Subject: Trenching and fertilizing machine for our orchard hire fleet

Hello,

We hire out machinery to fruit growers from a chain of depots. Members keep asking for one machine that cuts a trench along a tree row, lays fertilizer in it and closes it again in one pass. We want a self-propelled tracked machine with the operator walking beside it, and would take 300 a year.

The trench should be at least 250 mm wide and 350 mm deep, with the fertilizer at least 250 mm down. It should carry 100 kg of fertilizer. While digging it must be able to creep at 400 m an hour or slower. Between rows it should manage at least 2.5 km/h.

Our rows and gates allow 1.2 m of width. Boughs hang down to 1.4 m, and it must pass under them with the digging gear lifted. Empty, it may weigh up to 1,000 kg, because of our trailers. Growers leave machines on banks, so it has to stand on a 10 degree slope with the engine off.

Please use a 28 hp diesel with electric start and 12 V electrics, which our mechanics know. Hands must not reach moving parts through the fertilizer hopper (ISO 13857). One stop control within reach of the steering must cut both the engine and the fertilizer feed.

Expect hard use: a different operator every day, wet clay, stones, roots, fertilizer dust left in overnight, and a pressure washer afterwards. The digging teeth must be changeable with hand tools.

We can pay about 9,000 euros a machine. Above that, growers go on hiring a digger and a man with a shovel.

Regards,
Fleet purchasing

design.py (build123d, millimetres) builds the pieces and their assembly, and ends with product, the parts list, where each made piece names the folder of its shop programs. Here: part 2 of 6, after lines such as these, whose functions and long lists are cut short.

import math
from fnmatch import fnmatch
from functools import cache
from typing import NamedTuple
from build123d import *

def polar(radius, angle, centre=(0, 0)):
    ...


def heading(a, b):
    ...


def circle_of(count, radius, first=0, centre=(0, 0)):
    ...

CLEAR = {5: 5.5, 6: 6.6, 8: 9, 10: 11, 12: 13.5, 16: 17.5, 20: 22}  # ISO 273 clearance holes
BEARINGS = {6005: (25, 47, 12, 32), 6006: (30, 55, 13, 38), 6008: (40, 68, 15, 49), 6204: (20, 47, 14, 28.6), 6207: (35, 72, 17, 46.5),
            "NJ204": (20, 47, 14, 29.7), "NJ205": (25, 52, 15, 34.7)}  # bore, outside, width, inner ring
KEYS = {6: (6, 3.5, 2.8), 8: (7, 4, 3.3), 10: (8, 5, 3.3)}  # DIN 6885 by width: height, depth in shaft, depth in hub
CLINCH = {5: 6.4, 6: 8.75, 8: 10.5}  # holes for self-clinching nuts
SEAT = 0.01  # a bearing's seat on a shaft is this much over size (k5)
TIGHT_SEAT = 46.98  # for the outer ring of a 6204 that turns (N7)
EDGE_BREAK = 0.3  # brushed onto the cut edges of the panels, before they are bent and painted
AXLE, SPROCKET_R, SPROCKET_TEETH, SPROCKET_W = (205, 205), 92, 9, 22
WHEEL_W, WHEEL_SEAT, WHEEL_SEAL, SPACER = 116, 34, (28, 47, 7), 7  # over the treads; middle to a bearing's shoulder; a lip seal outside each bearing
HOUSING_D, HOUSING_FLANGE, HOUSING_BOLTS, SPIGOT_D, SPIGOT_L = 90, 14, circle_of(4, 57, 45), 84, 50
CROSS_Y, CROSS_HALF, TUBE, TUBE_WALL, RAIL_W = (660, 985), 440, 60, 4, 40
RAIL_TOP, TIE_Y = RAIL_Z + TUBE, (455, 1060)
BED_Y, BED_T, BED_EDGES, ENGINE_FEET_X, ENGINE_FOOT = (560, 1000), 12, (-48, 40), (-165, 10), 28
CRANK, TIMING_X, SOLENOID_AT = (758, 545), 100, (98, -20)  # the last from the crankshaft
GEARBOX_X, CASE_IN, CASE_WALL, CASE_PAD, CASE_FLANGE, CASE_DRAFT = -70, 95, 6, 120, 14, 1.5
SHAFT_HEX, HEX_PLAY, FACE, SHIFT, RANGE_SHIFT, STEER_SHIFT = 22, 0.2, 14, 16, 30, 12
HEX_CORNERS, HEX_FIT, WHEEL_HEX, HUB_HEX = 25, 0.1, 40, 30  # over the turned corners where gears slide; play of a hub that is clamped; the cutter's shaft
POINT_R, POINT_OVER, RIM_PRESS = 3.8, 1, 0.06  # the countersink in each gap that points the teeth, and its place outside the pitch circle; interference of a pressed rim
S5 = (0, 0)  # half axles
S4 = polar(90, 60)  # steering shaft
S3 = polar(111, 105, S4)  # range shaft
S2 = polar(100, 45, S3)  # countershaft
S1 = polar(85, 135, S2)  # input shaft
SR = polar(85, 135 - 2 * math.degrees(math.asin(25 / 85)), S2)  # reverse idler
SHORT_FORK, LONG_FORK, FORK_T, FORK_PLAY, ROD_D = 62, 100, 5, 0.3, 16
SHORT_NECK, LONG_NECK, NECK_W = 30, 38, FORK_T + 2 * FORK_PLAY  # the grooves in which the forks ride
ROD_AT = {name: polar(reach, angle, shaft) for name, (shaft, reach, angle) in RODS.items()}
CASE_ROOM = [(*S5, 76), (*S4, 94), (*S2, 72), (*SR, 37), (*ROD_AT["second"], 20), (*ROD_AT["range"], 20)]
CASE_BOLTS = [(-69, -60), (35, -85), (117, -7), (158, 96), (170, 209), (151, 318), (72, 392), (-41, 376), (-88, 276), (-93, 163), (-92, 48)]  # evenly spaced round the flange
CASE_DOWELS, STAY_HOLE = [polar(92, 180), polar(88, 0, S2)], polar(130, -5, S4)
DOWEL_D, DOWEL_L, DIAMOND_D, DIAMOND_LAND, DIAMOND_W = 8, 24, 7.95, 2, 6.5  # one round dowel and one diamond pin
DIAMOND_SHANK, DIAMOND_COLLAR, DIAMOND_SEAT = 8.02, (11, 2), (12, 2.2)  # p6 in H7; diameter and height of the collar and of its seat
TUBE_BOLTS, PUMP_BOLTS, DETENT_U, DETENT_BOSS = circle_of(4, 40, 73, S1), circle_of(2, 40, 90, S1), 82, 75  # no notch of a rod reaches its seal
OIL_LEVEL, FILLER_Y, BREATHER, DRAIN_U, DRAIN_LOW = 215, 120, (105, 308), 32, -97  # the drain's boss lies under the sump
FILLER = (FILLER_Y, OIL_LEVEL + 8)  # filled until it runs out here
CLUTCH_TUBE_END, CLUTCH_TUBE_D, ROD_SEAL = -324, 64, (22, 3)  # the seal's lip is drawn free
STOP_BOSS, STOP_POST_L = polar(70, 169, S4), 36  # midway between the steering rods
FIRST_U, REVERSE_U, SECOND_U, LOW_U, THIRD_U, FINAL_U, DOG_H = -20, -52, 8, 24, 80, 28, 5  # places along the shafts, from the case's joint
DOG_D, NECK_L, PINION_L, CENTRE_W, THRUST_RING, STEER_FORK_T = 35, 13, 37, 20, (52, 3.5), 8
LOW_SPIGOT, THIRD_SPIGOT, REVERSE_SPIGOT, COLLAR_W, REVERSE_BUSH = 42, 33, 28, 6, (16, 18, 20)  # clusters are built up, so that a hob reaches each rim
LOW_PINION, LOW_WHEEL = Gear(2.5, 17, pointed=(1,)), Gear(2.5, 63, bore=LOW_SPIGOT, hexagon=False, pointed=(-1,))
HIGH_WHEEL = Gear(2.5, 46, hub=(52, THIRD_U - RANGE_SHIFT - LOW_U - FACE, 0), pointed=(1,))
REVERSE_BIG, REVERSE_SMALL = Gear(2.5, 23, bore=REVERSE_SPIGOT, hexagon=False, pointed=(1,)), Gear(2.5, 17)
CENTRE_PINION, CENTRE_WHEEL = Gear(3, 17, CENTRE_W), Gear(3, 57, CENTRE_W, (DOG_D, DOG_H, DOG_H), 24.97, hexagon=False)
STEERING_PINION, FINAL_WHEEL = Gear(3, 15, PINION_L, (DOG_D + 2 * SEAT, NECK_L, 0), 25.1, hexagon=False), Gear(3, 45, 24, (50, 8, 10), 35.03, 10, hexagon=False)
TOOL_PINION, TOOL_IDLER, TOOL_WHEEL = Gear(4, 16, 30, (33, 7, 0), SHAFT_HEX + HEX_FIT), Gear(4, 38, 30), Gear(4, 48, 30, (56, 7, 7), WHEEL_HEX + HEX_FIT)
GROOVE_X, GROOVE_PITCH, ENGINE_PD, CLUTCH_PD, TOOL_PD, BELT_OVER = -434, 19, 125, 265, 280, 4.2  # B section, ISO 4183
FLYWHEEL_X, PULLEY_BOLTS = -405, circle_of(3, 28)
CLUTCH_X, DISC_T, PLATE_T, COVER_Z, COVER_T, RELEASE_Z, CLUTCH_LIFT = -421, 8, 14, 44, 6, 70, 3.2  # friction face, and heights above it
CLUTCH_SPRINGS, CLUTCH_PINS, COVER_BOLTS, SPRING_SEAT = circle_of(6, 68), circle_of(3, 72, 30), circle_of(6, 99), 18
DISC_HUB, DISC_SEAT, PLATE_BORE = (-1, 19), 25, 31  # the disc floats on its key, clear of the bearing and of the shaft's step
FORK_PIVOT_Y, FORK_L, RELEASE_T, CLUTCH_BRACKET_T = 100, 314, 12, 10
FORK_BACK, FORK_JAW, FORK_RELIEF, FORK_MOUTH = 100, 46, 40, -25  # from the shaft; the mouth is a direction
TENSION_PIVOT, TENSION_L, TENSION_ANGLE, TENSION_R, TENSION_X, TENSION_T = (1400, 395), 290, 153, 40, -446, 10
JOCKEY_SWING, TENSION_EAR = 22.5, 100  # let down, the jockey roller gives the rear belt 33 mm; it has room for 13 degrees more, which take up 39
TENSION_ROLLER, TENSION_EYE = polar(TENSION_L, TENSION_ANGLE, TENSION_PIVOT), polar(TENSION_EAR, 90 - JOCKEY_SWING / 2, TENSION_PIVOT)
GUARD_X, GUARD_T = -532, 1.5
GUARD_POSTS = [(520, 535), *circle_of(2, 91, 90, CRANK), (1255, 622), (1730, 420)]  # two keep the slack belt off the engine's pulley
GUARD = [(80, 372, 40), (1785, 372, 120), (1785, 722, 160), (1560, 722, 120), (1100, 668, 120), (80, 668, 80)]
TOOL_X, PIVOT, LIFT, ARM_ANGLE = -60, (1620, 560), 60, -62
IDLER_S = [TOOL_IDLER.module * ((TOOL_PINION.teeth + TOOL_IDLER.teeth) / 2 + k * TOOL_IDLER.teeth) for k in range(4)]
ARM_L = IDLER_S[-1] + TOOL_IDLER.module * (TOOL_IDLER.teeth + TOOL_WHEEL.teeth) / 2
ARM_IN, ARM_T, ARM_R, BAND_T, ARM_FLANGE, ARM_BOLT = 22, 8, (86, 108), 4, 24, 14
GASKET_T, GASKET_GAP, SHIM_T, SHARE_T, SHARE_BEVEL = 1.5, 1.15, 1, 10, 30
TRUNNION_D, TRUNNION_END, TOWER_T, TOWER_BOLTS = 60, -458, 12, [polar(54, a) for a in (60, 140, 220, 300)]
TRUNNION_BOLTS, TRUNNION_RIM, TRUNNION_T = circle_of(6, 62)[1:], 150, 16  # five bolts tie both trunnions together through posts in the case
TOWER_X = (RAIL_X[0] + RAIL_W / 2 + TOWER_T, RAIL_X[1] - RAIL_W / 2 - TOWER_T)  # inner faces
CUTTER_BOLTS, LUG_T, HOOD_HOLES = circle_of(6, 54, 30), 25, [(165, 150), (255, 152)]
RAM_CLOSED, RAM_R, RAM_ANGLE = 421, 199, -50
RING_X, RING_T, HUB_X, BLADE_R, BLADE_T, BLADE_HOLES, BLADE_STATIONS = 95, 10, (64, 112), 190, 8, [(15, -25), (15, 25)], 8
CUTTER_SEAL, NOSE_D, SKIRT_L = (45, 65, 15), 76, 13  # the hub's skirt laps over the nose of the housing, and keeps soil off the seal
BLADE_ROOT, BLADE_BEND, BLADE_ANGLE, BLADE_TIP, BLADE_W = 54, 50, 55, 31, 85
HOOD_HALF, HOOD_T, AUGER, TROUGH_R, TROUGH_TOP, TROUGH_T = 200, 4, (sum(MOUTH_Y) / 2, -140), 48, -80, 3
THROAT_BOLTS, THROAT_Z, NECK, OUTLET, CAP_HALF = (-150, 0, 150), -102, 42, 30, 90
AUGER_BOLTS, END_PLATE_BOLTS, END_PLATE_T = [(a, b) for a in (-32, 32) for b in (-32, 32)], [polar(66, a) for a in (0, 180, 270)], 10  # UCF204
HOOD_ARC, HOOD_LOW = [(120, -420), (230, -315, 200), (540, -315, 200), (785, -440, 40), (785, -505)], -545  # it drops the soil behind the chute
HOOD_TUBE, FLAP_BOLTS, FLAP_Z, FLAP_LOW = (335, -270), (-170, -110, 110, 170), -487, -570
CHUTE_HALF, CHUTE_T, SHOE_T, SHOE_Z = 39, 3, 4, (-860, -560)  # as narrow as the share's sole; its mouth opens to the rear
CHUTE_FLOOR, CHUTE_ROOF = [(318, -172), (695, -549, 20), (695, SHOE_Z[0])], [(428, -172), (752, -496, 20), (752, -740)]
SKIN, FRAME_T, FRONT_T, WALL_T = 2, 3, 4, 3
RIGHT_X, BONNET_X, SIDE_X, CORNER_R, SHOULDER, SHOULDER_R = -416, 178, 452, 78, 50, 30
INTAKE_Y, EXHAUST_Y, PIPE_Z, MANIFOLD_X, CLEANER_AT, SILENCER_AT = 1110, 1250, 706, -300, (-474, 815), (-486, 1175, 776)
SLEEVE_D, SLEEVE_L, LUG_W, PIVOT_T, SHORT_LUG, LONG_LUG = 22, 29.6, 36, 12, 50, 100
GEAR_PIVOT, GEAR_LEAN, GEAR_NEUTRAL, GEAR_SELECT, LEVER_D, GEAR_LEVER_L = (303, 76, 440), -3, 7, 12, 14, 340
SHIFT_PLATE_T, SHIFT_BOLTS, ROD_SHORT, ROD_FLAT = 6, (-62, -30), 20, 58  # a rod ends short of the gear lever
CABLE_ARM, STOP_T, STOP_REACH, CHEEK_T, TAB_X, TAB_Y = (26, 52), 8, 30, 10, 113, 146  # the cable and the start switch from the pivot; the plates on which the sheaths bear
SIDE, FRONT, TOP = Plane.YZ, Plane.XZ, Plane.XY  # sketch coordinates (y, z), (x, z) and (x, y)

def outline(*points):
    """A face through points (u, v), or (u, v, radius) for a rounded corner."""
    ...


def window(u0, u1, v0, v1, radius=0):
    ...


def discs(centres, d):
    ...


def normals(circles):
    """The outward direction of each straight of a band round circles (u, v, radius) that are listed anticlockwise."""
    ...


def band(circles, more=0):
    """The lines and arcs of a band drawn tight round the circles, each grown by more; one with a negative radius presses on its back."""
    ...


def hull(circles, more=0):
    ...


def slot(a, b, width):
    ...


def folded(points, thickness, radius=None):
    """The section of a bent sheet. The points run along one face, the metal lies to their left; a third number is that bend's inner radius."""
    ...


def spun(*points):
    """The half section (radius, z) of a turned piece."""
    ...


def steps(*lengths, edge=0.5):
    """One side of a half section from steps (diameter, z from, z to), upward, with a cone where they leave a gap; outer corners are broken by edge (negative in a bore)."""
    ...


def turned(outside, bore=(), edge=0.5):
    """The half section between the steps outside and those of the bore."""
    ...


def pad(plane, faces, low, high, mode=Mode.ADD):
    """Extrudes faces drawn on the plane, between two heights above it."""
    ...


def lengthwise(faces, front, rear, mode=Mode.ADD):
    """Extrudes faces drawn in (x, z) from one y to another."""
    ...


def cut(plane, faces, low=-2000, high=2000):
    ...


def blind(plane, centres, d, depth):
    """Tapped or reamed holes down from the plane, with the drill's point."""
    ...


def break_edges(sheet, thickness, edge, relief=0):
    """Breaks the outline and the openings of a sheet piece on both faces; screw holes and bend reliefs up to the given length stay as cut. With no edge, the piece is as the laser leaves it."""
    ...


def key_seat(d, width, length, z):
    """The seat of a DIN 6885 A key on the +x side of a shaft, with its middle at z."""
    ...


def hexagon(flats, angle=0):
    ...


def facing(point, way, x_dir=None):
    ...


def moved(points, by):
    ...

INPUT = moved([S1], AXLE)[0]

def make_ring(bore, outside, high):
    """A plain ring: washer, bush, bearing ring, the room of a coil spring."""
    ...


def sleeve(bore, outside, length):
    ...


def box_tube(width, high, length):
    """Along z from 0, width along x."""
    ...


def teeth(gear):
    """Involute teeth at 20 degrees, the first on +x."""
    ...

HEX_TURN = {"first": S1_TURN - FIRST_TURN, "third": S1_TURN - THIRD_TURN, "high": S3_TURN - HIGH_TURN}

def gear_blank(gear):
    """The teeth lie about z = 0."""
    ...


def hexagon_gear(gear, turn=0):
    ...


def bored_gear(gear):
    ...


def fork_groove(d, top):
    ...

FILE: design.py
def make_range_slider():
    """It has the high wheel's teeth; the low wheel is pressed on against its collar."""
    collar = -FACE / 2 - HIGH_WHEEL.hub[1]
    with BuildPart() as slider:
        add(gear_blank(HIGH_WHEEL))
        pad(TOP, discs([(0, 0)], LOW_SPIGOT + RIM_PRESS), collar - FACE, collar)
        fork_groove(LONG_NECK, -FACE / 2)
        cut(TOP, hexagon(HIGH_WHEEL.bore, HEX_TURN["high"]))
    return slider.part


def make_low_wheel():
    return bored_gear(LOW_WHEEL)


def make_centre_pinion():
    return hexagon_gear(CENTRE_PINION)


def make_final_wheel():
    return bored_gear(FINAL_WHEEL)


REVERSE_SPAN, REVERSE_OIL_U = (FIRST_U + FACE / 2 - 59.6, FIRST_U + FACE / 2), -39


def make_reverse_idler():
    """It runs on two bronze bushes; oil that the first wheel carries up gets in between them."""
    with BuildPart() as idler:
        pad(TOP, teeth(REVERSE_SMALL), FIRST_U - FACE / 2, FIRST_U + FACE / 2)
        pad(TOP, discs([(0, 0)], REVERSE_SPIGOT + 4), REVERSE_U + FACE / 2, FIRST_U)
        pad(TOP, discs([(0, 0)], REVERSE_SPIGOT + RIM_PRESS), *REVERSE_SPAN)
        cut(TOP, discs([(0, 0)], REVERSE_BUSH[1]))
        cut(SIDE, discs([(0, REVERSE_OIL_U)], 5))
    return idler.part


def make_reverse_wheel():
    return bored_gear(REVERSE_BIG)


def dog_gaps(first):
    """Three gaps, a little wider than the three dogs that they leave."""
    return [outline((0, 0), polar(32, a - 32), polar(32, a + 32)) for a in (first + 120 * k for k in range(3))]


def make_centre_wheel():
    with BuildPart() as gear:
        add(gear_blank(CENTRE_WHEEL))
        for face in (TOP, Plane.XY.rotated((180, 0, 0))):
            cut(face, dog_gaps(0), CENTRE_W / 2, CENTRE_W)
        cut(TOP, discs([(0, 0)], CENTRE_WHEEL.bore))
    return gear.part


def make_steering_pinion():
    """A hardened ring on its neck takes the fork's push."""
    with BuildPart() as gear:
        add(bored_gear(STEERING_PINION))
        cut(TOP, dog_gaps(60), -PINION_L, DOG_H - NECK_L - PINION_L / 2)
    return gear.part


# ======== Travel gearbox; z counts from the joint of the case
STAY_EAR = CASE_FLANGE + 2
JOURNAL = CASE_IN + BEARINGS[6204][2]
CLUTCH_U, BORE_CLIP = CLUTCH_X - GEARBOX_X, (58, 2.15, 6.5)  # DIN 472, 55: the groove's diameter, its width, and its far side from the tube's mouth
INPUT_END, INPUT_SHOULDER, INPUT_HEX = CLUTCH_U - 37.5, CLUTCH_TUBE_END - GEARBOX_X + BORE_CLIP[2] + BEARINGS[6006][2], -71
DISC_KEY_U, CLIP_U, TANG, STEERING_D, INPUT_D = CLUTCH_U + sum(DISC_HUB) / 2, CENTRE_W / 2, 7, 25.03, 35
PINION_U = CENTRE_W / 2 + NECK_L  # where a steering pinion's teeth begin


def hexagon_shaft(*middle):
    """Hexagon bar with a journal on each end, and with these steps between them."""
    with BuildPart() as shaft:
        revolve(turned([(20 + SEAT, -JOURNAL, -CASE_IN), *middle, (20 + SEAT, CASE_IN, JOURNAL)]))
        pad(TOP, hexagon(SHAFT_HEX), -JOURNAL, JOURNAL, Mode.INTERSECT)
    return shaft.part


def flats(across_flats, low, high):
    """Mills a hexagon on a round shaft."""
    cut(TOP, discs([(0, 0)], 2 * across_flats)[0] - hexagon(across_flats), low, high)


def input_blank():
    """The end bolt clamps only the pulley's bearings, against the first step; the shaft thickens toward the bearing that takes the belt's pull."""
    pulley, disc, bearing = CLUTCH_U - 3, CLUTCH_U + DISC_T + PLATE_T + 2, INPUT_SHOULDER - BEARINGS[6006][2] - 1
    with BuildPart() as shaft:
        revolve(turned([(20 + SEAT, INPUT_END, pulley), (DISC_SEAT - 0.05, pulley, disc), (PLATE_BORE - 3, disc, bearing), (30 + SEAT, bearing, INPUT_SHOULDER),
                        (INPUT_D, INPUT_SHOULDER, INPUT_HEX - 1), (HEX_CORNERS, INPUT_HEX - 1, CASE_IN), (20 + SEAT, CASE_IN, JOURNAL)]))
    return shaft.part


def make_input_shaft():
    with BuildPart() as shaft:
        add(input_blank())
        flats(SHAFT_HEX, INPUT_HEX, JOURNAL)
        key_seat(DISC_SEAT, 8, 20, DISC_KEY_U)
        cut(SIDE, slot((0, JOURNAL - TANG), (0, JOURNAL + 9), 6))  # takes the pump's tang
        blind(Plane.YX.offset(-INPUT_END), [(0, 0)], 8, 18)
    return shaft.part


def make_countershaft():
    return hexagon_shaft((27, -CASE_IN, CASE_IN))


def make_range_shaft():
    """The circlip passes over the turned corners, and its groove cuts only these."""
    with BuildPart() as shaft:
        add(hexagon_shaft((27, -CASE_IN, CLIP_U), (HEX_CORNERS, CLIP_U, CASE_IN)))
        revolve(spun((23.9 / 2, CLIP_U), (14, CLIP_U), (14, CLIP_U + 1.3), (23.9 / 2, CLIP_U + 1.3)), mode=Mode.SUBTRACT)  # DIN 471, 25
    return shaft.part


def make_steering_shaft():
    shoulder = CASE_IN - 3
    with BuildPart() as shaft:
        revolve(turned([(20 + SEAT, -JOURNAL, -shoulder), (STEERING_D, -shoulder, shoulder), (20 + SEAT, shoulder, JOURNAL)]))
        for s in (-1, 1):
            revolve(spun((0, s * JOURNAL), (2, s * JOURNAL), (0, s * (JOURNAL - 2 * math.sqrt(3)))), mode=Mode.SUBTRACT)  # centre holes
    return shaft.part


def make_long_counter_spacer():
    return sleeve(26, 32, CASE_IN + FIRST_U - FACE / 2)


def make_short_counter_spacer():
    return sleeve(26, 32, THIRD_U - LOW_U - FACE)


def make_steering_spring():
    return make_ring(28, 33, CASE_IN - 3 - PINION_U - PINION_L)


def make_range_spacer():
    return sleeve(26, 32, CASE_IN - CENTRE_W / 2)


def shift_fork(reach, throat, outside, thickness=FORK_T):
    """Its rod lies at the origin, the shaft at x = reach."""
    with BuildPart() as fork:
        pad(TOP, hull([(0, 0, 17), (reach, 0, outside)]), 0, thickness)
        cut(TOP, discs([(0, 0)], ROD_D + 0.2) + discs([(reach, 0)], 2 * throat) + [window(reach, reach + 40, -40, 40)])
    return fork.part


def make_short_fork():
    return shift_fork(SHORT_FORK, SHORT_NECK / 2 + 0.5, 23)


def make_long_fork():
    return shift_fork(LONG_FORK, LONG_NECK / 2 + 0.5, 27)


def make_steering_fork():
    return shift_fork(LONG_FORK, DOG_D / 2 + 0.5, 25, STEER_FORK_T)


SHIFT_RISE = {name: AXLE[1] + ROD_AT[name][1] + off - GEAR_PIVOT[2] for name, off in (("second", -9), ("first", 9))}  # from the gear lever's pivot to each shift plate
SHIFT_X = {name: GEAR_PIVOT[0] + SHIFT_RISE[name] * math.tan(math.radians(lean)) for name, lean in (("second", GEAR_LEAN), ("first", GEAR_NEUTRAL))}
ROD_SPAN = {"first": (-138, round(SHIFT_X["first"]) - ROD_SHORT - GEARBOX_X), "second": (-154, round(SHIFT_X["second"]) - ROD_SHORT - GEARBOX_X), "range": (-154, 150), "steering": (-137, 135)}
DETENTS = {"first": (-SHIFT, 0, SHIFT), "second": (-2 * SHIFT, -SHIFT, 0), "range": (-RANGE_SHIFT, 0)}


def shift_rod(name, flat=0):
    """Detents lie on its -x side; the flat for the shift plate faces +y (1) or -y (-1)."""
    start, end = ROD_SPAN[name]
    with BuildPart() as rod:
        revolve(turned([(ROD_D - 0.05, start, end)], edge=1))
        for place in DETENTS.get(name, ()):
            revolve(TOP * outline((-ROD_D / 2 + 2.5, 0), (-ROD_D / 2 - 1, 0), (-ROD_D / 2 - 1, 3.5)).moved(Pos(0, 0, DETENT_U + place)), Axis((0, 0, DETENT_U + place), (1, 0, 0)), mode=Mode.SUBTRACT)
        if flat:
            cut(TOP, window(-10, 10, flat * 6, flat * 10), end - ROD_FLAT, end)
            cut(FRONT, discs([(0, SHIFT_X[name] - GEARBOX_X + u) for u in SHIFT_BOLTS], CLEAR[6]))
        else:
            cut(SIDE, discs([(0, end - 9)], 5))  # for the cable's nipple
    return rod.part


def make_first_rod():
    return shift_rod("first", 1)


def make_second_rod():
    return shift_rod("second", -1)


def make_range_rod():
    return shift_rod("range")


def make_steering_rod():
    return shift_rod("steering")


def make_stop_post():
    return sleeve(11, 22, STOP_POST_L)


def make_steering_stop():
    """It holds a steering cable's sheath in line with the rod."""
    reach = math.dist(STOP_BOSS, ROD_AT["left"])
    with BuildPart() as stop:
        pad(TOP, hull([(0, 0, 14), (reach, 0, 12)]), 0, STOP_T)
        cut(TOP, discs([(0, 0)], CLEAR[10]) + discs([(reach, 0)], 8))
    return stop.part


def drafted(circles, z0, z1, more=0):
    """A body over the hull of circles, which has their size at z1 and widens toward z0."""
    lean = abs(z1 - z0) * math.tan(math.radians(CASE_DRAFT))
    shape = lambda grow: hull(circles, grow) if len(circles) > 1 else discs([circles[0][:2]], 2 * (circles[0][2] + grow))[0]
    return Solid.make_loft([(TOP.offset(z0) * shape(more + lean)).outer_wire(), (TOP.offset(z1) * shape(more)).outer_wire()], ruled=True)


def case_casting(side, stock=0):
    """One half of the case as cast, drawn as the left one; stock lies on the joint and the pads."""
    rod = lambda *names: [(*ROD_AT[name], 17) for name in names]
    pads = [[(*S5, 70), (*S4, 33)], [(*S2, 33), (*S1, 50), *rod("second", "first")], [(*S3, 33)], [*rod("left"), (*polar(55, 105), 20), (*STOP_BOSS, 15), *rod("right")], rod("range"), [(*FILLER, 16), (*BREATHER, 16), (*polar(34, 0, S1), 16), (*S2, 20)]]
    with BuildPart() as case:
        add(drafted(CASE_ROOM, 0, CASE_IN + CASE_WALL, CASE_WALL - 2.5))
        add(drafted(CASE_ROOM, -stock, CASE_FLANGE + 1, CASE_WALL + 19.5))
        add(drafted([(*polar(100, -5, S4), 20), (*STAY_HOLE, 17)], -stock, STAY_EAR))
        add([drafted(circles, CASE_IN, CASE_PAD + stock) for circles in pads])
        add([drafted([(*polar(9, 180, ROD_AT[r]), 13), (*polar(16, 180, ROD_AT[r]), 13)], CASE_FLANGE, CASE_PAD + stock) for r in DETENTS] if side > 0 else [])
        add([drafted([(s * 6, DRAIN_LOW + 11, 11) for s in (-1, 1)], CASE_FLANGE, DRAIN_U + 15)] if side > 0 else [])
        add(drafted(CASE_ROOM, -stock, CASE_IN, -2.5), mode=Mode.SUBTRACT)
        if side < 0:
            add(drafted([(*SR, 14)], CASE_IN + 1, -REVERSE_SPAN[0] + 0.2 - stock))
        else:
            add([drafted([(*ROD_AT[r], 12.5), (*polar(15, 180, ROD_AT[r]), 12.5)], CASE_IN + 1, DETENT_BOSS) for r in DETENTS])
    return case.part


def case_half(side):
    """The bores that both halves have. The joint and the flanges close on liquid gasket; 8 L of gear oil reach the countershaft's three wheels."""
    outer = TOP.offset(CASE_PAD)
    with BuildPart() as case:
        add(case_casting(side))
        seats = [S2, S3, S4] + [S1] * (side > 0)
        cut(TOP, discs(seats, 47), CASE_IN - 1, JOURNAL)
        cut(TOP, discs(seats, 36), CASE_IN, JOURNAL + 2)
        cut(TOP, discs([S5], SPIGOT_D) + discs([S1], 36 if side > 0 else 47), CASE_IN - 1)
        cut(TOP, discs(ROD_AT.values(), ROD_D), DETENT_BOSS - 1)
        cut(outer, discs(ROD_AT.values(), ROD_SEAL[0]), -ROD_SEAL[1])
        blind(outer, HOUSING_BOLTS + [STOP_BOSS], 10, 21)
        blind(outer, PUMP_BOLTS if side > 0 else TUBE_BOLTS, 8, 17)
        cut(TOP, discs(CASE_DOWELS, DOWEL_D), -1, 20)
    return case.part


def make_left_case():
    with BuildPart() as case:
        add(case_half(1))
        cut(TOP, discs(CASE_BOLTS, CLEAR[8]) + discs([STAY_HOLE], CLEAR[10]), -1, 20)
        cut(TOP, discs(CASE_BOLTS, 17), CASE_FLANGE, 40)
        cut(TOP, discs([FILLER, BREATHER], 16), CASE_IN - 1)
        lengthwise(discs([(0, DRAIN_U)], 16), DRAIN_LOW - 5, -60, Mode.SUBTRACT)
        for name in DETENTS:
            u, v = ROD_AT[name]
            cut(SIDE, discs([(v, DETENT_U)], 10), u - 35, u)
    return case.part


def make_right_case():
    with BuildPart() as case:
        add(case_half(-1))
        cut(TOP, discs(CASE_BOLTS, 8) + discs([STAY_HOLE], 10), -1, 20)
        cut(TOP, discs(CASE_DOWELS[1:], DIAMOND_SEAT[0]), -1, DIAMOND_SEAT[1])
        blind(Plane.XY.rotated((180, 0, 0)).offset(REVERSE_SPAN[0] - 0.2), [(SR[0], -SR[1])], 12, 24)
        mirror(about=TOP, mode=Mode.REPLACE)
    return case.part


CLUTCH_TUBE_L = GEARBOX_X - CASE_PAD - CLUTCH_TUBE_END


def clutch_tube_blank():
    seat = -CASE_PAD - INPUT_SHOULDER
    with BuildPart() as tube:
        revolve(turned([(46.95, -8, 0), (98, 0, 12), (CLUTCH_TUBE_D, 12, CLUTCH_TUBE_L)], [(39, -8, seat), (BEARINGS[6006][1], seat, CLUTCH_TUBE_L)]))
    return tube.part


def make_clutch_tube():
    """Its circlip and the left case's shoulder hold the input shaft endways."""
    groove, wide, inside = BORE_CLIP
    with BuildPart() as tube:
        add(clutch_tube_blank())
        cut(TOP, discs([(0, 0)], groove), CLUTCH_TUBE_L - inside, CLUTCH_TUBE_L - inside + wide)
        cut(TOP, discs(circle_of(4, 40), CLEAR[8]))
    return tube.part


def make_pump():
    with BuildPart() as pump:
        pad(TOP, discs([(0, 0)], 35.9), -6, 0)
        pad(TOP, hull([(0, -40, 11), (0, 40, 11)]), 0, 12)
        pad(TOP, slot((-4, 0), (14, 0), 58), 0, 82)
        pad(SIDE, discs([(0, 48)], 26), -42, 52)
        cut(TOP, discs([(0, -40), (0, 40)], CLEAR[8]))
        cut(TOP, discs([(0, 0)], 14.1), -6, 30)
    return pump.part


def make_pump_shaft():
    with BuildPart() as shaft:
        pad(TOP, discs([(0, 0)], 14), JOURNAL + 0.5 - CASE_PAD, 29.9)
        pad(TOP, window(-6, 6, -2.9, 2.9), JOURNAL - 6.5 - CASE_PAD, 0)
    return shaft.part


# ======== Engine, belts and main clutch
def make_engine_block():
    """A 1125 horizontal single; the origin is on the crankshaft."""
    foot = RAIL_TOP + BED_T - CRANK[1]
    feet = [(x, y - CRANK[0]) for x in ENGINE_FEET_X for y in BED_Y]
    with BuildPart() as block:
        pad(SIDE, outline((-165, foot + 18), (205, foot + 18), (205, -105, 20), (410, -105, 15), (410, 105, 15), (-110, 105, 40), (-215, 40, 60), (-215, -110, 60)), -250, 60)
        pad(TOP, window(-195, 40, feet[0][1] - ENGINE_FOOT, feet[1][1] + ENGINE_FOOT, 14), foot, foot + 18)
        pad(SIDE, outline((-125, foot), (-105, foot - 62, 20), (150, foot - 62, 20), (170, foot)), -185, 35)  # sump
        pad(SIDE, window(410, 505, -92, 92, 18), -215, 25)  # cylinder head
        pad(FRONT, window(-185, -5, -66, 66, 35), -570, -505)  # rocker cover
        pad(SIDE, hull([(-110, -5, 85), (0, -20, 95), (120, -40, 60)]), 60, TIMING_X)  # timing cover
        pad(SIDE, discs([(0, 0)], 190), -312, -250)  # main bearing housing
        pad(SIDE, window(INTAKE_Y - CRANK[0] - 50, EXHAUST_Y - CRANK[0] + 50, 85, PIPE_Z - CRANK[1] + 26, 12), MANIFOLD_X, -240)  # manifolds
        pad(SIDE, window(420, 500, 40, 110), -245, -210)
        cut(TOP, discs(feet, CLEAR[16]), foot - 1, foot + 19)
        cut(TOP, [slot(p, (p[0], -300), 40) for p in feet[::2]], foot + 18, foot + 90)  # room for the front bolts
        cut(SIDE, discs([(0, 0)], 70.1), -313, 40)
        cut(SIDE, discs([SOLENOID_AT], 16), TIMING_X - 14, TIMING_X)
        for y in (INTAKE_Y, EXHAUST_Y):
            blind(Plane((MANIFOLD_X, y - CRANK[0], PIPE_Z - CRANK[1]), (0, 1, 0), (-1, 0, 0)), [(-30, 0), (30, 0)], 8, 16)
    return block.part


def make_engine_tank():
    with BuildPart() as tank:
        pad(SIDE, window(-205, 95, 105, 192, 25), -235, 70)
        pad(TOP, discs([(-100, -60)], 70), 192, 208)
    return tank.part


def make_engine_cooler():
    with BuildPart() as cooler:
        pad(SIDE, window(115, 400, 105, 195, 10), -228, 55)
        cut(TOP, [window(-205, 32, y, y + 8) for y in range(135, 380, 20)], 180, 195)
    return cooler.part


def make_engine_starter():
    with BuildPart() as starter:
        pad(SIDE, discs([(254, -152)], 94) + discs([(314, -130)], 50), -305, -185)
    return starter.part


def make_stop_solenoid():
    """Its spring pushes the injection pump's rack to stop; current holds it back."""
    with BuildPart() as solenoid:
        pad(TOP, discs([(0, 0)], 16), -12, 0)
        pad(TOP, hexagon(24), 0, 10)
        revolve(turned([(38, 10, 62)], edge=2))
    return solenoid.part


def make_crankshaft():
    with BuildPart() as crank:
        face = FLYWHEEL_X
        revolve(spun((0, face), (64, face), (72, face + 30), (150, face + 30), (158, face), (200, face, 4), (200, face + 85, 4), (150, face + 85), (145, face + 55), (60, face + 55), (55, face + 92.5), (35, face + 92.5), (35, 39.9), (0, 39.9)))
        cut(TOP, discs(circle_of(3, 110, 60), 60))
        pad(TOP, discs([(0, 0)], 30), face - 6, face)
        blind(Plane.XY.rotated((180, 0, 0)).offset(-face), PULLEY_BOLTS, 10, 22)
    return crank.part


def grooves(pitch_d, middles):
    """B-section grooves, upward. ISO 4183: 14 wide at the pitch line, 34 degrees on pulleys up to 190 and 38 above."""
    top, depth = pitch_d / 2 + BELT_OVER, 15
    mouth, floor = (8.3, 3.7) if pitch_d <= 190 else (8.5, 3.3)  # half widths
    return [p for z in middles for p in ((top, z - mouth), (top - depth, z - floor), (top - depth, z + floor), (top, z + mouth))]


PULLEY_END = GROOVE_X - 4 * GROOVE_PITCH - 11


def make_engine_pulley():
    rim, length = ENGINE_PD / 2 + BELT_OVER, FLYWHEEL_X - PULLEY_END
    with BuildPart() as pulley:
        middles = [FLYWHEEL_X - GROOVE_X + k * GROOVE_PITCH for k in range(5)]
        revolve(spun((rim, 0), *grooves(ENGINE_PD, middles), (rim, length), (42.5, length), (42, length - 0.5), (42, 16), (30.05 / 2, 16), (30.05 / 2, 0.5), (15.5, 0)))
        cut(TOP, discs(PULLEY_BOLTS, CLEAR[10]))
    return pulley.part


def make_clutch_pulley():
    rim, back = CLUTCH_PD / 2 + BELT_OVER, GROOVE_X - GROOVE_PITCH - 11 - CLUTCH_X
    with BuildPart() as pulley:
        bore = steps((TIGHT_SEAT, back, -17 - SPACER), (40, -17 - SPACER, -17), (TIGHT_SEAT, -17, 0), (186, 0, COVER_Z), edge=-0.5)
        revolve(spun((34, back), (38, -13, 5), (rim - 27, -13, 5), (rim - 23, back), (rim, back), *grooves(CLUTCH_PD, [back + 11, back + 11 + GROOVE_PITCH]), (rim, -2), (105, -2), (105, COVER_Z), *bore[::-1]))
        blind(TOP.offset(COVER_Z), COVER_BOLTS, 6, 14)
    return pulley.part


def tool_pulley_blank():
    rim, wide = TOOL_PD / 2 + BELT_OVER, 2 * GROOVE_PITCH + 22
    with BuildPart() as pulley:
        outer_side = [(rim - 21, wide), (rim - 24, 34, 5), (32, 34, 5), (30, wide), (19, wide), (19, 46)]
        inner_side = [(16, -3), (16, 0), (28, 0), (30, 26, 5), (rim - 24, 26, 5), (rim - 21, 0)]
        revolve(spun((rim, 0), *grooves(TOOL_PD, [11 + k * GROOVE_PITCH for k in range(3)]), (rim, wide), *outer_side, (SHAFT_HEX / 2, 46), (SHAFT_HEX / 2, -3), *inner_side))
    return pulley.part


def make_tool_pulley():
    with BuildPart() as pulley:
        add(tool_pulley_blank())
        cut(TOP, hexagon(SHAFT_HEX + HEX_FIT))
    return pulley.part


def banded_belt(wheels, ribs):
    """Ribs side by side toward -z from z = 0, under one tie band; wheels are (y, z, pitch radius)."""
    section = [(BELT_OVER + 0.3, 9), (BELT_OVER + 2.3, 9), (BELT_OVER + 2.3, -9 - (ribs - 1) * GROOVE_PITCH), (BELT_OVER + 0.3, -9 - (ribs - 1) * GROOVE_PITCH)]
    for z in (-k * GROOVE_PITCH for k in reversed(range(ribs))):
        section += [(BELT_OVER + 0.3, z - 8.6), (BELT_OVER - 11, z - 4.68), (BELT_OVER - 11, z + 4.68), (BELT_OVER + 0.3, z + 8.6)]
    way = normals(wheels)[-1]
    with BuildPart() as belt:
        start = Pos(*polar(wheels[0][2], way, wheels[0][:2])) * Rot(0, 0, way)
        sweep(start * spun(*section), Wire(band(wheels)))
    return belt.part


def make_front_belt():
    return banded_belt([(*INPUT, CLUTCH_PD / 2), (*CRANK, ENGINE_PD / 2)], 2)


def make_rear_belt():
    return banded_belt([(*CRANK, ENGINE_PD / 2), (*TENSION_ROLLER, -TENSION_R - BELT_OVER - 2.3), (*PIVOT, TOOL_PD / 2)], 3)


def make_clutch_disc():
    (low, high), bore = DISC_HUB, DISC_SEAT / 2 + 0.025
    with BuildPart() as disc:
        revolve(spun((bore, low), (18.5, low), (18.5, 3), (55, 3), (55, 0), (90, 0), (90, DISC_T), (55, DISC_T), (55, 5), (18.5, 5), (18.5, high), (bore, high)))
        cut(TOP, window(0, DISC_SEAT / 2 + KEYS[8][2], -4.03, 4.03))
    return disc.part


def make_pressure_plate():
    back, groove = DISC_T + PLATE_T, RELEASE_Z + BEARINGS[6008][2]
    with BuildPart() as plate:
        outside = [(182, DISC_T, back), (48, back, RELEASE_Z), (40 + SEAT, RELEASE_Z, groove + 5)]
        revolve(turned(outside, [(40, DISC_T, back + 2), (PLATE_BORE, back + 2, groove + 5)]))
        revolve(spun((18.75, groove), (21, groove), (21, groove + 1.85), (18.75, groove + 1.85)), mode=Mode.SUBTRACT)  # DIN 471, 40
        cut(TOP, discs(CLUTCH_SPRINGS, 23), SPRING_SEAT, back)
        cut(TOP, discs(CLUTCH_PINS, 8))
    return plate.part


def make_clutch_spring():
    return make_ring(15.6, 22, COVER_Z - SPRING_SEAT)


def make_clutch_cover():
    with BuildPart() as cover:
        pad(TOP, discs([(0, 0)], 216), 0, COVER_T)
        cut(TOP, discs([(0, 0)], 52) + discs(COVER_BOLTS, CLEAR[6]) + discs(CLUTCH_PINS, 8.5))
    return cover.part


RELEASE_X, CLUTCH_BRACKET_X = CLUTCH_X + RELEASE_Z - RELEASE_T / 2 - 0.1, GEARBOX_X - CASE_PAD - 12 - CLUTCH_BRACKET_T
FORK_END = (FORK_PIVOT_Y + FORK_L, INPUT[1])


def make_release_fork():
    """The pivot stands at y = 0. The bearing rocks on two edges, straight above and below the shaft, so that the pressure plate lifts square."""
    axis, start = INPUT[0] - FORK_PIVOT_Y, SLEEVE_D / 2
    with BuildPart() as fork:
        jaws = [(start + 14, -13, 20), (axis - 35, -FORK_JAW, 20), (axis, -FORK_JAW, 4), (axis, FORK_RELIEF, 6), (axis + 25, FORK_RELIEF, 15), (axis + 100, -12, 30)]
        shape = outline((start, -13), *jaws, (FORK_L + 14, -12, 8), (FORK_L + 14, 12, 8), (axis + 45, FORK_BACK, 20), (axis - 35, FORK_BACK, 20), (start, 13))
        pad(SIDE, shape, -RELEASE_T / 2, RELEASE_T / 2)
        cut(SIDE, [slot((axis, 0), polar(30, FORK_MOUTH, (axis, 0)), 52)] + discs([(FORK_L, 0)], 5))
    return fork.part


def make_clutch_bracket():
    """It carries the fork's pivot and the cable's sheath, so that the release force stays in the gearbox."""
    (y, z), front, rear = INPUT, FORK_PIVOT_Y - 22, FORK_END[0] + 14
    with BuildPart() as bracket:
        pad(SIDE, outline((front, z - 33, 6), (y + 8, z - 57, 40), (rear, z - 12, 8), (rear, z + 12, 8), (y + 23, z + 57, 40), (y - 72, z + 51, 20), (front, z - 9, 6)), 0, CLUTCH_BRACKET_T)
        cut(SIDE, discs([INPUT], CLUTCH_TUBE_D + 1.5) + discs(moved(TUBE_BOLTS, AXLE), CLEAR[8]) + discs(moved([ROD_AT["first"], ROD_AT["second"]], AXLE), ROD_D + 3) + discs([FORK_END], 8))
    return bracket.part


def make_tension_arm():
    """A bell crank: the roller on x, the cable on the ear."""
    eye = polar(TENSION_EAR, TENSION_ANGLE - 90 + JOCKEY_SWING / 2)
    with BuildPart() as arm:
        pad(TOP, [hull([(0, 0, 20), (TENSION_L, 0, 19)]), hull([(0, 0, 20), (*eye, 12)])], 0, TENSION_T)
        cut(TOP, discs([(0, 0)], SLEEVE_D + 0.2) + discs([(TENSION_L, 0)], 20.2) + discs([eye], 5))
    return arm.part


JOCKEY_SEAT = 24  # from the arm's inner face to the first of two 6204
JOCKEY_END = JOCKEY_SEAT + 2 * BEARINGS[6204][2] + SPACER


def make_jockey_roller():
    rib, ends = JOCKEY_SEAT + BEARINGS[6204][2], (15, 75)
    with BuildPart() as roller:
        revolve(turned([(2 * TENSION_R, *ends)], [(TIGHT_SEAT, ends[0], rib), (40, rib, rib + SPACER), (TIGHT_SEAT, rib + SPACER, ends[1])]))
    return roller.part


def make_jockey_axle():
    with BuildPart() as axle:
        revolve(turned([(20, 0, TENSION_T), (28, TENSION_T, JOCKEY_SEAT), (20 + SEAT, JOCKEY_SEAT, JOCKEY_END - 0.5)]))
        blind(TOP.offset(JOCKEY_END - 0.5), [(0, 0)], 8, 19)
    return axle.part


def pipe_flange():
    """A pipe from the manifold's face, toward -x."""
    with BuildPart() as pipe:
        pad(SIDE, hull([(-30, 0, 10), (0, -2, 18), (30, 0, 10), (0, 2, 18)]), -8, 0)
        pad(SIDE, discs([(0, 0)], 34), SILENCER_AT[0] - MANIFOLD_X - 17, 0)
        cut(SIDE, discs([(-30, 0), (30, 0)], CLEAR[8]))
    return pipe.part


def make_air_cleaner():
    x, y = CLEANER_AT[0] - MANIFOLD_X, CLEANER_AT[1] - INTAKE_Y
    with BuildPart() as cleaner:
        add(pipe_flange())
        pad(FRONT, discs([(x - 4, 0)], 32), 0, -y)
        place = Pos(x, y, -PIPE_Z)
        revolve(place * spun((0, 678), (48, 678, 8), (48, 755), (35, 762), (35, 816), (54, 816), (56, 828), (33, 876, 5), (0, 876)), Axis(place.position, (0, 0, 1)))
    return cleaner.part


def make_silencer():
    x, y, z = SILENCER_AT[0] - MANIFOLD_X, SILENCER_AT[1] - EXHAUST_Y, SILENCER_AT[2] - PIPE_Z
    with BuildPart() as silencer:
        add(pipe_flange())
        pad(TOP, discs([(x, 0)], 32), 0, z)
        place = facing((x, y, z), (0, 1, 0))
        revolve(place * spun((0, -105), (46, -105, 26), (46, 105, 26), (16, 105), (16, 135), (13, 135), (13, 100), (0, 100)), Axis(place.position, (0, 1, 0)))
    return silencer.part


def make_guard_plate(edge=EDGE_BREAK):
    with BuildPart() as plate:
        pad(SIDE, outline(*GUARD), 0, GUARD_T)
        cut(SIDE, discs(GUARD_POSTS, CLEAR[8]))
        break_edges(plate.part, GUARD_T, edge)
    return plate.part


GUARD_DEPTH = RIGHT_X - 3 - GUARD_X - GUARD_T
GUARD_SEAMS = [(GUARD[0][0], 470), (GUARD[1][0], 545)]


def guard_rim(points):
    with BuildPart() as rim:
        pad(SIDE, folded([(*p[:2], p[2] - GUARD_T) if len(p) > 2 else p for p in points], GUARD_T), 0, GUARD_DEPTH)
    return rim.part


def make_lower_guard_rim():
    return guard_rim([GUARD_SEAMS[0], *GUARD[:2], GUARD_SEAMS[1]])

def make_upper_guard_rim():
    return guard_rim([GUARD_SEAMS[1], *GUARD[2:], GUARD_SEAMS[0]])


def tapped_post(length):
    with BuildPart() as post:
        pad(TOP, discs([(0, 0)], 20), 0, length)
        blind(TOP.offset(length), [(0, 0)], 8, 20)
    return post.part


def make_guard_post():
    return tapped_post(RIGHT_X - GUARD_X - GUARD_T)


# ======== Tool case and cutter; x runs along the case from the pivot, z across the machine
ARM_ROOM, ARM_OUT = [(0, 0, ARM_R[0]), (ARM_L, 0, ARM_R[1])], ARM_IN + ARM_T
ARM_SIDE = normals(ARM_ROOM)[1]
ARM_SCREWS = ([polar(ARM_R[0] + ARM_BOLT, a) for a in (150, 210)] + [polar(ARM_R[1] + ARM_BOLT, a, (ARM_L, 0)) for a in (-30, 30)]
              + [polar(ARM_R[0] + ARM_BOLT + (ARM_R[1] - ARM_R[0]) * k / 6, s * ARM_SIDE, (ARM_L * k / 6, 0)) for k in range(7) for s in (-1, 1)])
ARM_PLUG, RAM_PIN = (ARM_L - 230, 76), polar(RAM_R, RAM_ANGLE)
TRUNNION_FLANGE, CUTTER_FLANGE, PULLEY_U = ARM_OUT + TRUNNION_T, ARM_OUT + 12, TRUNNION_END - TOOL_X
CONE_U = ARM_IN + 18.25  # the back of a 30207's cup


def on_band(s, side):
    """The point of the band's outside that lies s along the case."""
    return s, side * (ARM_R[0] + BAND_T - s * math.cos(math.radians(ARM_SIDE))) / math.sin(math.radians(ARM_SIDE))


def case_wall(rim, edge):
    with BuildPart() as wall:
        pad(TOP, hull(ARM_ROOM, rim), 0, ARM_T)
        break_edges(wall.part, ARM_T, edge)
        cut(TOP, discs([(0, 0)], 70.2) + discs([(ARM_L, 0)], SPIGOT_D + 0.2) + discs([(s, 0) for s in IDLER_S], 20))
        cut(TOP, discs(TRUNNION_BOLTS, CLEAR[12]) + discs(moved(CUTTER_BOLTS, (ARM_L, 0)), 8))
    return wall.part


def make_case_back(edge=EDGE_BREAK):
    """The case holds 1.5 kg of fluid grease, and needs no vent."""
    return case_wall(10, edge)


def make_case_cover(edge=EDGE_BREAK):
    with BuildPart() as cover:
        add(case_wall(ARM_FLANGE, edge))
        cut(TOP, discs(ARM_SCREWS, CLEAR[8]) + discs([ARM_PLUG], 16))
    return cover.part


def case_frame(thickness, hole):
    with BuildPart() as frame:
        pad(TOP, hull(ARM_ROOM, ARM_FLANGE), 0, thickness)
        cut(TOP, [hull(ARM_ROOM)] + discs(ARM_SCREWS, hole))
    return frame.part


def make_case_flange():
    return case_frame(ARM_T, 8)


def make_case_gasket():
    return case_frame(GASKET_T, CLEAR[8])


BAND_H = 2 * ARM_IN - ARM_T - GASKET_GAP


def make_case_band():
    """One half; the two are welded end to end."""
    with BuildPart() as half:
        pad(TOP, hull(ARM_ROOM, BAND_T), -BAND_H / 2, BAND_H / 2)
        cut(TOP, [hull(ARM_ROOM), window(-200, ARM_L + 200, -200, 0)])
    return half.part


def bolt_reliefs():
    """Notches in a lug's foot for the tips of the cover's bolts."""
    return [slot(p, (p[0], 0), 14) for p in ARM_SCREWS[4:]]


def make_ram_lug():
    s, v = RAM_PIN
    with BuildPart() as lug:
        pad(TOP, outline(on_band(s - 24, -1), (s - 24, v - 24, 24), (s + 14, v - 24, 24), (s + 105, on_band(s + 105, -1)[1] - 8), on_band(s + 105, -1)), -LUG_T / 2, LUG_T / 2)
        cut(TOP, discs([RAM_PIN], 25.3) + bolt_reliefs())
    return lug.part


def make_hood_lug():
    (s0, v0), (s1, v1) = HOOD_HOLES
    with BuildPart() as lug:
        pad(TOP, outline(on_band(s0 - 32, 1), on_band(s1 + 45, 1), (s1 + 20, v1 + 22, 20), (s0 - 20, v0 + 22, 20)), -LUG_T / 2, LUG_T / 2)
        cut(TOP, discs(HOOD_HOLES, CLEAR[16]) + bolt_reliefs())
    return lug.part


SHARE_ROOT = on_band(500, -1)
SHARE_EDGE = [(SHARE_ROOT[0], SHARE_ROOT[1] - 45), polar(305, -42, (ARM_L, 0))]
SHARE_BOLTS = [(540, -129), (640, -138), (740, -147), (840, -156), (850, -105), (900, -140)]
SOLE_W, SOLE_L, SOLE_NOSE, SOLE_WAY = 84, 100, 20, 20 - ARM_ANGLE  # the sole lies at 20 degrees, with its edge as deep as the blades
SOLE = Pos(*polar(-SOLE_NOSE, SOLE_WAY, SHARE_EDGE[1])) * Rot(0, 0, SOLE_WAY) * Rot(-90, 0, 0) * Pos(0, 0, -SHARE_T)


def share_blank():
    with BuildPart() as blank:
        heel = polar(SOLE_L - SOLE_NOSE, SOLE_WAY, SHARE_EDGE[1])
        pad(TOP, outline(SHARE_ROOT, *SHARE_EDGE, heel, polar(ARM_R[1] + BAND_T, -35, (ARM_L, 0)), (ARM_L, 0)), -SHARE_T / 2, SHARE_T / 2)
        cut(TOP, hull(ARM_ROOM, BAND_T + 8))  # clear of the seat's weld
    return blank.part


def make_share_seat():
    """It is welded to the case, and tapped for the share's bolts."""
    with BuildPart() as seat:
        pad(TOP, outline(SHARE_ROOT, (SHARE_ROOT[0], SHARE_ROOT[1] - 32), (918, -185, 20), (918, -112, 15), polar(ARM_R[1] + BAND_T, -38, (ARM_L, 0)), (ARM_L, 0)), -SHARE_T / 2, SHARE_T / 2)
        cut(TOP, [hull(ARM_ROOM, BAND_T)] + discs(SHARE_BOLTS, 10))
    return seat.part


def make_share():
    """It splits the strip of soil that the two rings leave in the case's way."""
    top, point = (Vector(*p) for p in SHARE_EDGE)
    edge = Plane(top, (point - top).rotate(Axis.Z, 90), point - top)
    with BuildPart() as share:
        add(share_blank())
        cut(edge, outline((0, 0), polar(20, SHARE_BEVEL), (-5, 10), (-5, -10), polar(20, -SHARE_BEVEL)), -50, 600)
        cut(TOP, discs(SHARE_BOLTS, CLEAR[10]))
    return share.part


def sole_blank():
    with BuildPart() as blank:
        pad(TOP, window(0, SOLE_L, -SOLE_W / 2, SOLE_W / 2), 0, SHARE_T)
    return blank.part


def make_share_sole():
    """It undercuts that strip over its width, and so clears the way for the case and the chute."""
    with BuildPart() as sole:
        add(sole_blank())
        cut(FRONT, outline((0, 0), polar(30, SHARE_BEVEL), (0, 15)))
    return sole.part


def trunnion(side, end, bore):
    """z counts outward from the middle of the case."""
    shoulder = side * (TOWER_X[side > 0] - TOOL_X) - 0.5
    outside = [(70, ARM_IN, ARM_OUT), (TRUNNION_RIM, ARM_OUT, TRUNNION_FLANGE), (72, TRUNNION_FLANGE, shoulder), (TRUNNION_D - 0.06, shoulder, end)]
    with BuildPart() as part:
        revolve(turned(outside, bore))
        cut(TOP, discs(TRUNNION_BOLTS, CLEAR[12]))
    return part.part


def make_right_trunnion():
    seats = ARM_IN + BEARINGS["NJ205"][2], -PULLEY_U - BEARINGS[6005][2]
    return trunnion(-1, -PULLEY_U, [(52, ARM_IN, seats[0]), (40, *seats), (47, seats[1], -PULLEY_U)])


def make_left_trunnion():
    with BuildPart() as part:
        add(trunnion(1, TOWER_X[1] - TOOL_X + 41, ()))
        cut(TOP, discs([(0, 0)], 32), ARM_IN, ARM_IN + 9)  # room for the pinion's bolt
    return part.part


def make_case_post():
    return sleeve(14, 22, 2 * ARM_IN)


PIVOT_SHAFT = (PULLEY_U - 48.5, TOOL_PINION.face / 2 - 0.5)
PIVOT_FLATS, CUTTER_END = [(PIVOT_SHAFT[0], PULLEY_U + 0.5), (-ARM_IN - 0.5, PIVOT_SHAFT[1])], HUB_X[1] - 0.5
CUTTER_FLATS = [(-CUTTER_END, 1 - HUB_X[0]), (HUB_X[0] - 1, CUTTER_END)]


def pivot_blank():
    (low, pulley), (pinion, high) = PIVOT_FLATS
    shoulders = PULLEY_U + BEARINGS[6005][2], -ARM_IN - BEARINGS["NJ205"][2]
    with BuildPart() as shaft:
        revolve(turned([(24.8, low, pulley), (25 + SEAT, pulley + 1, shoulders[0]), (30, *shoulders), (25 + SEAT, shoulders[1], pinion - 1), (24.8, pinion, high)]))
    return shaft.part


def make_pivot_shaft():
    """Hexagons on its ends pass the engine's whole torque, 200 N m here."""
    with BuildPart() as shaft:
        add(pivot_blank())
        for span in PIVOT_FLATS:
            flats(SHAFT_HEX, *span)
        for face in (TOP.offset(PIVOT_SHAFT[1]), Plane.YX.offset(-PIVOT_SHAFT[0])):
            blind(face, [(0, 0)], 8, 18)
    return shaft.part


def make_tool_pinion():
    return hexagon_gear(TOOL_PINION)


def make_tool_wheel():
    return hexagon_gear(TOOL_WHEEL)


def make_tool_idler():
    half = TOOL_IDLER.face / 2
    with BuildPart() as idler:
        add(gear_blank(TOOL_IDLER))
        revolve(spun((0, -half), *steps((TIGHT_SEAT, -half, -1), (41, -1, 1), (TIGHT_SEAT, 1, half), edge=-0.5), (0, half)), mode=Mode.SUBTRACT)
    return idler.part


def make_idler_pin():
    with BuildPart() as pin:
        revolve(turned([(20 + SEAT, 0.2 - ARM_OUT, ARM_OUT - 0.2)]))
        cut(TOP, discs([(0, 0)], 12))
    return pin.part


def cutter_blank():
    right, left = CUTTER_FLATS
    with BuildPart() as shaft:
        revolve(turned([(34, *right), (35 + SEAT, right[1] + 1, -ARM_IN), (48, -ARM_IN, ARM_IN), (35 + SEAT, ARM_IN, left[0] - 1), (34, *left)]))
        pad(TOP, hexagon(WHEEL_HEX), -CUTTER_END, CUTTER_END, Mode.INTERSECT)
    return shaft.part


def make_cutter_shaft():
    """Each end bolt clamps hub, wear sleeve and cone against the hexagon in the middle."""
    with BuildPart() as shaft:
        add(cutter_blank())
        for span in CUTTER_FLATS:
            flats(HUB_HEX, *span)
        for face in (TOP.offset(CUTTER_END), Plane.YX.offset(CUTTER_END)):
            blind(face, [(0, 0)], 12, 26)
    return shaft.part


def make_wear_sleeve():
    return sleeve(35.05, CUTTER_SEAL[0], HUB_X[0] - CONE_U + 1.25)


def make_cutter_housing():
    end = HUB_X[0] - 2
    seal = end - 1 - CUTTER_SEAL[2]
    with BuildPart() as housing:
        revolve(turned([(SPIGOT_D, ARM_IN, ARM_OUT), (130, ARM_OUT, CUTTER_FLANGE), (NOSE_D, CUTTER_FLANGE, end)], [(72, ARM_IN, CONE_U + SHIM_T), (56, CONE_U + SHIM_T, seal), (CUTTER_SEAL[1], seal, end)]))
        cut(TOP, discs(CUTTER_BOLTS, CLEAR[8]))
    return housing.part


def cutter_hub_blank():
    skirt, ring = HUB_X[0] - SKIRT_L, RING_X - RING_T
    with BuildPart() as hub:
        revolve(turned([(NOSE_D + 12, skirt, HUB_X[0] + 6), (70, HUB_X[0] + 6, ring), (60, ring, HUB_X[1])], [(NOSE_D + 2, skirt, HUB_X[0]), (HUB_HEX, *HUB_X)]))
    return hub.part


def make_cutter_hub():
    with BuildPart() as hub:
        add(cutter_hub_blank())
        cut(TOP, hexagon(HUB_HEX + HEX_FIT))
    return hub.part


BLADE_TURNS = [360 * k / BLADE_STATIONS for k in range(BLADE_STATIONS)]
BLADE_BOLTS = moved(BLADE_HOLES, (BLADE_R, 0))


def make_cutter_ring(edge=EDGE_BREAK):
    with BuildPart() as ring:
        pad(TOP, discs([(0, 0)], 424) + [Rot(0, 0, a) * window(BLADE_R - 10, BLADE_R + 36, -42, 42, 6) for a in BLADE_TURNS], 0, RING_T)
        cut(TOP, discs([(0, 0)], 350))
        pad(TOP, discs([(0, 0)], 110) + [Rot(0, 0, a) * window(-180, 180, -18, 18) for a in (0, 90)], 0, RING_T)
        cut(TOP, discs([(0, 0)], 60.3) + [Rot(0, 0, a) * hole for a in BLADE_TURNS for hole in discs(BLADE_BOLTS, 10)])
        break_edges(ring.part, RING_T, edge)
    return ring.part


def blade_section(thickness=BLADE_T):
    """The blade from the side: root, bend and tip."""
    corner = BLADE_ROOT + (BLADE_BEND + BLADE_T) * math.tan(math.radians(BLADE_ANGLE / 2))
    return [(-5, 0), (corner, 0, BLADE_BEND + BLADE_T - thickness), polar(corner - BLADE_ROOT + BLADE_TIP, BLADE_ANGLE, (corner, 0))]


def blade_forging():
    """The cutting edge is on the -y side."""
    half, flat, (_, corner, tip) = BLADE_W / 2, 27, blade_section()
    heel, point = (corner[0] - BLADE_T * math.tan(math.radians(BLADE_ANGLE / 2)), BLADE_T), polar(BLADE_T, BLADE_ANGLE + 90, tip)
    with BuildPart() as blade:
        pad(FRONT, folded(blade_section(), BLADE_T), -half - 10, half + 10)
        plan = outline((0, -half, 8), (BLADE_ROOT, -half), (tip[0] + 8, -half - 4), (tip[0] + 8, 18 - half), (BLADE_ROOT + 22, half, 45), (0, half, 8))
        extrude(plan, amount=70, taper=5, mode=Mode.INTERSECT)
        above = outline((36, BLADE_T), (*heel, BLADE_BEND), polar(20, BLADE_ANGLE, point), (25, 80))
        extrude(FRONT.offset(flat) * above, amount=30, dir=(0.17, -1, -0.33), mode=Mode.SUBTRACT)  # bevel
    return blade.part


def make_left_blade():
    with BuildPart() as blade:
        add(blade_forging())
        cut(TOP, discs(BLADE_HOLES, CLEAR[10]))
    return blade.part


def make_right_blade():
    with BuildPart() as blade:
        add(mirror(make_left_blade(), TOP, mode=Mode.PRIVATE))
    return blade.part


# ======== Lift cylinder, 50/30 x 200; x runs from its base pin
RAM_NECK, RAM_FORK, RAM_FRONT = 37, 60, RAM_CLOSED - 49


def ram_fork(x, way):
    with BuildPart() as fork:
        pad(FRONT, discs([(x, 0)], 50) + [window(*sorted((x, x + way * RAM_NECK)), -20, 20)], -RAM_FORK / 2, RAM_FORK / 2)
        cut(FRONT, discs([(x, 0)], 25.2))
        cut(TOP, window(x - 26.5, x + 26.5, -15.5, 15.5))
    return fork.part


RAM_PORTS = (63, RAM_FRONT - 73)


def make_ram_barrel():
    with BuildPart() as barrel:
        pad(SIDE, discs([(0, 0)], 60), RAM_NECK, RAM_FRONT)
        pad(TOP, discs([(x, 0) for x in RAM_PORTS], 25), 0, 40)
        cut(TOP, discs([(x, 0) for x in RAM_PORTS], 16.7), 28, 40)  # G3/8
        cut(SIDE, discs([(0, 0)], 50), RAM_NECK + 22, RAM_PORTS[1] + 1)
        cut(SIDE, discs([(0, 0)], 30.1), RAM_PORTS[1], RAM_FRONT)
        add(ram_fork(0, 1))
    return barrel.part


def make_ram_valve():
    """It sits on the piston side's port by its hollow bolt, and lets oil out only while the other side is pressed."""
    with BuildPart() as valve:
        pad(TOP, window(-18, 62, -20, 20, 3), 0, 30)
        pad(TOP, hexagon(22), 30, 38)
        pad(TOP, discs([(0, 0)], 16.7), -11, 0)
    return valve.part


def make_ram_rod():
    with BuildPart() as rod:
        pad(SIDE, discs([(0, 0)], 49.9), RAM_NECK + 22, RAM_NECK + 62)
        pad(SIDE, discs([(0, 0)], 30), RAM_NECK + 22, RAM_CLOSED - RAM_NECK)
        add(ram_fork(RAM_CLOSED, -1))
    return rod.part


def make_ram_pin():
    half = RAM_FORK / 2 + 0.3
    with BuildPart() as pin:
        revolve(turned([(25, -half - 5, -half - 1.3), (23.9, -half - 1.3, -half), (25, -half, half), (32, half, half + 4)]))  # groove for DIN 471, 25
    return pin.part


# ======== Hood, auger and hopper, drawn with the tool down
HOOD_IN, TROUGH_OUT = HOOD_HALF - HOOD_T, TROUGH_R + TROUGH_T
HOOD_PINS = [polar(math.hypot(*p), ARM_ANGLE + heading((0, 0), p)) for p in HOOD_HOLES]


def make_hood_side(edge=EDGE_BREAK):
    (front, low), rear, y = HOOD_ARC[0], HOOD_ARC[-1][0], AUGER[0]
    with BuildPart() as side:
        pad(SIDE, outline((front - 14, HOOD_LOW, 20), (rear + 10, HOOD_LOW, 8), (rear + 10, -420, 60), (y + 84, -250, 60), (y + 84, TROUGH_TOP, 8), (y - 84, TROUGH_TOP, 8), (y - 84, -235, 40), (front - 14, low, 20)), 0, HOOD_T)
        cut(SIDE, discs([AUGER], 2 * TROUGH_R) + discs(moved(END_PLATE_BOLTS, AUGER), CLEAR[8]))
        break_edges(side.part, HOOD_T, edge)
    return side.part


def make_hood_arc(edge=EDGE_BREAK):
    with BuildPart() as arc:
        pad(SIDE, folded(HOOD_ARC, WALL_T), -HOOD_IN, HOOD_IN)
        cut(TOP, window(-46, 46, 0, 318))  # the tool case passes here
        slope, half = heading(*(p[:2] for p in HOOD_ARC[2:4])), CHUTE_HALF + CHUTE_T + 0.1
        lip = polar(86, slope, HOOD_ARC[2][:2])
        cut(SIDE, outline((453, -290), (453, -380), *(polar(s * 30, slope + 90, lip) for s in (-1, 1)), (580, -290)), -half, half)  # and the chute here
        cut(FRONT, discs([(x, FLAP_Z) for x in FLAP_BOLTS], CLEAR[8]))
        break_edges(arc.part, WALL_T, edge)
    return arc.part


def make_hood_tube():
    return box_tube(TUBE, TUBE, 2 * HOOD_IN)


def make_hood_arm():
    (y0, z0), (y1, z1), (y, z) = *HOOD_PINS, moved([HOOD_TUBE], (-TUBE / 2, TUBE / 2))[0]
    with BuildPart() as arm:
        pad(SIDE, [slot((y0, z0), (y1, z1), 48), outline(polar(24, 208, (y1, z1)), (y - 10, z - 45), (y, z - 45), (y, z), (y + 45, z), (y + 45, z + 8), polar(24, 40, (y1, z1)))], 0, 8)
        cut(SIDE, discs(HOOD_PINS, CLEAR[16]))
    return arm.part


def flap_plate(low, thickness):
    with BuildPart() as plate:
        lengthwise(window(-HOOD_IN + 2, HOOD_IN - 2, low, FLAP_Z + 15, 5), 0, thickness)
        cut(FRONT, discs([(x, FLAP_Z) for x in FLAP_BOLTS], CLEAR[8]))
    return plate.part


def make_flap():
    return flap_plate(FLAP_LOW, 5)


def make_flap_strip(edge=EDGE_BREAK):
    with BuildPart() as strip:
        add(flap_plate(FLAP_Z - 15, WALL_T))
        break_edges(strip.part, WALL_T, edge)
    return strip.part


def make_chute_floor():
    with BuildPart() as floor:
        pad(SIDE, folded(CHUTE_FLOOR[::-1], CHUTE_T), -CHUTE_HALF, CHUTE_HALF)
    return floor.part


def make_chute_roof():
    with BuildPart() as roof:
        pad(SIDE, folded(CHUTE_ROOF, CHUTE_T), -CHUTE_HALF, CHUTE_HALF)
    return roof.part


def make_chute_cheek(edge=EDGE_BREAK):
    """Its head is welded under the trough, and its slope into the hood."""
    with BuildPart() as cheek:
        pad(SIDE, [outline(CHUTE_FLOOR[0], (*CHUTE_FLOOR[1][:2], 24), CHUTE_FLOOR[2], CHUTE_ROOF[2], (*CHUTE_ROOF[1][:2], 19), CHUTE_ROOF[0], (AUGER[0], AUGER[1] - 10)),
                   folded(CHUTE_FLOOR[::-1], CHUTE_T), folded(CHUTE_ROOF, CHUTE_T)], 0, CHUTE_T)
        cut(SIDE, slot(AUGER, (AUGER[0], 0), 2 * TROUGH_OUT))
        break_edges(cheek.part, CHUTE_T, edge)
    return cheek.part


def make_chute_shoe():
    """A wedge ahead of the chute's leg parts the loose soil and takes the wear."""
    half, back = CHUTE_HALF + CHUTE_T, CHUTE_FLOOR[-1][0] - CHUTE_T - SHOE_T / math.sqrt(2)
    with BuildPart() as shoe:
        pad(TOP, folded([(-half, back), (0, back - half), (half, back)], SHOE_T), *SHOE_Z)
    return shoe.part


def make_trough():
    """The auger's axis is at the origin."""
    top = TROUGH_TOP - AUGER[1]
    with BuildPart() as trough:
        pad(SIDE, slot((0, 0), (0, top), 2 * TROUGH_OUT), -HOOD_IN, HOOD_IN)
        cut(SIDE, [slot((0, 0), (0, top), 2 * TROUGH_R), window(-60, 60, top, top + 60)])
        cut(SIDE, outline((0, 0), polar(90, 235), polar(90, 305)), -OUTLET, OUTLET)
        cut(FRONT, discs([(x, THROAT_Z - AUGER[1]) for x in THROAT_BOLTS], CLINCH[6]))
    return trough.part
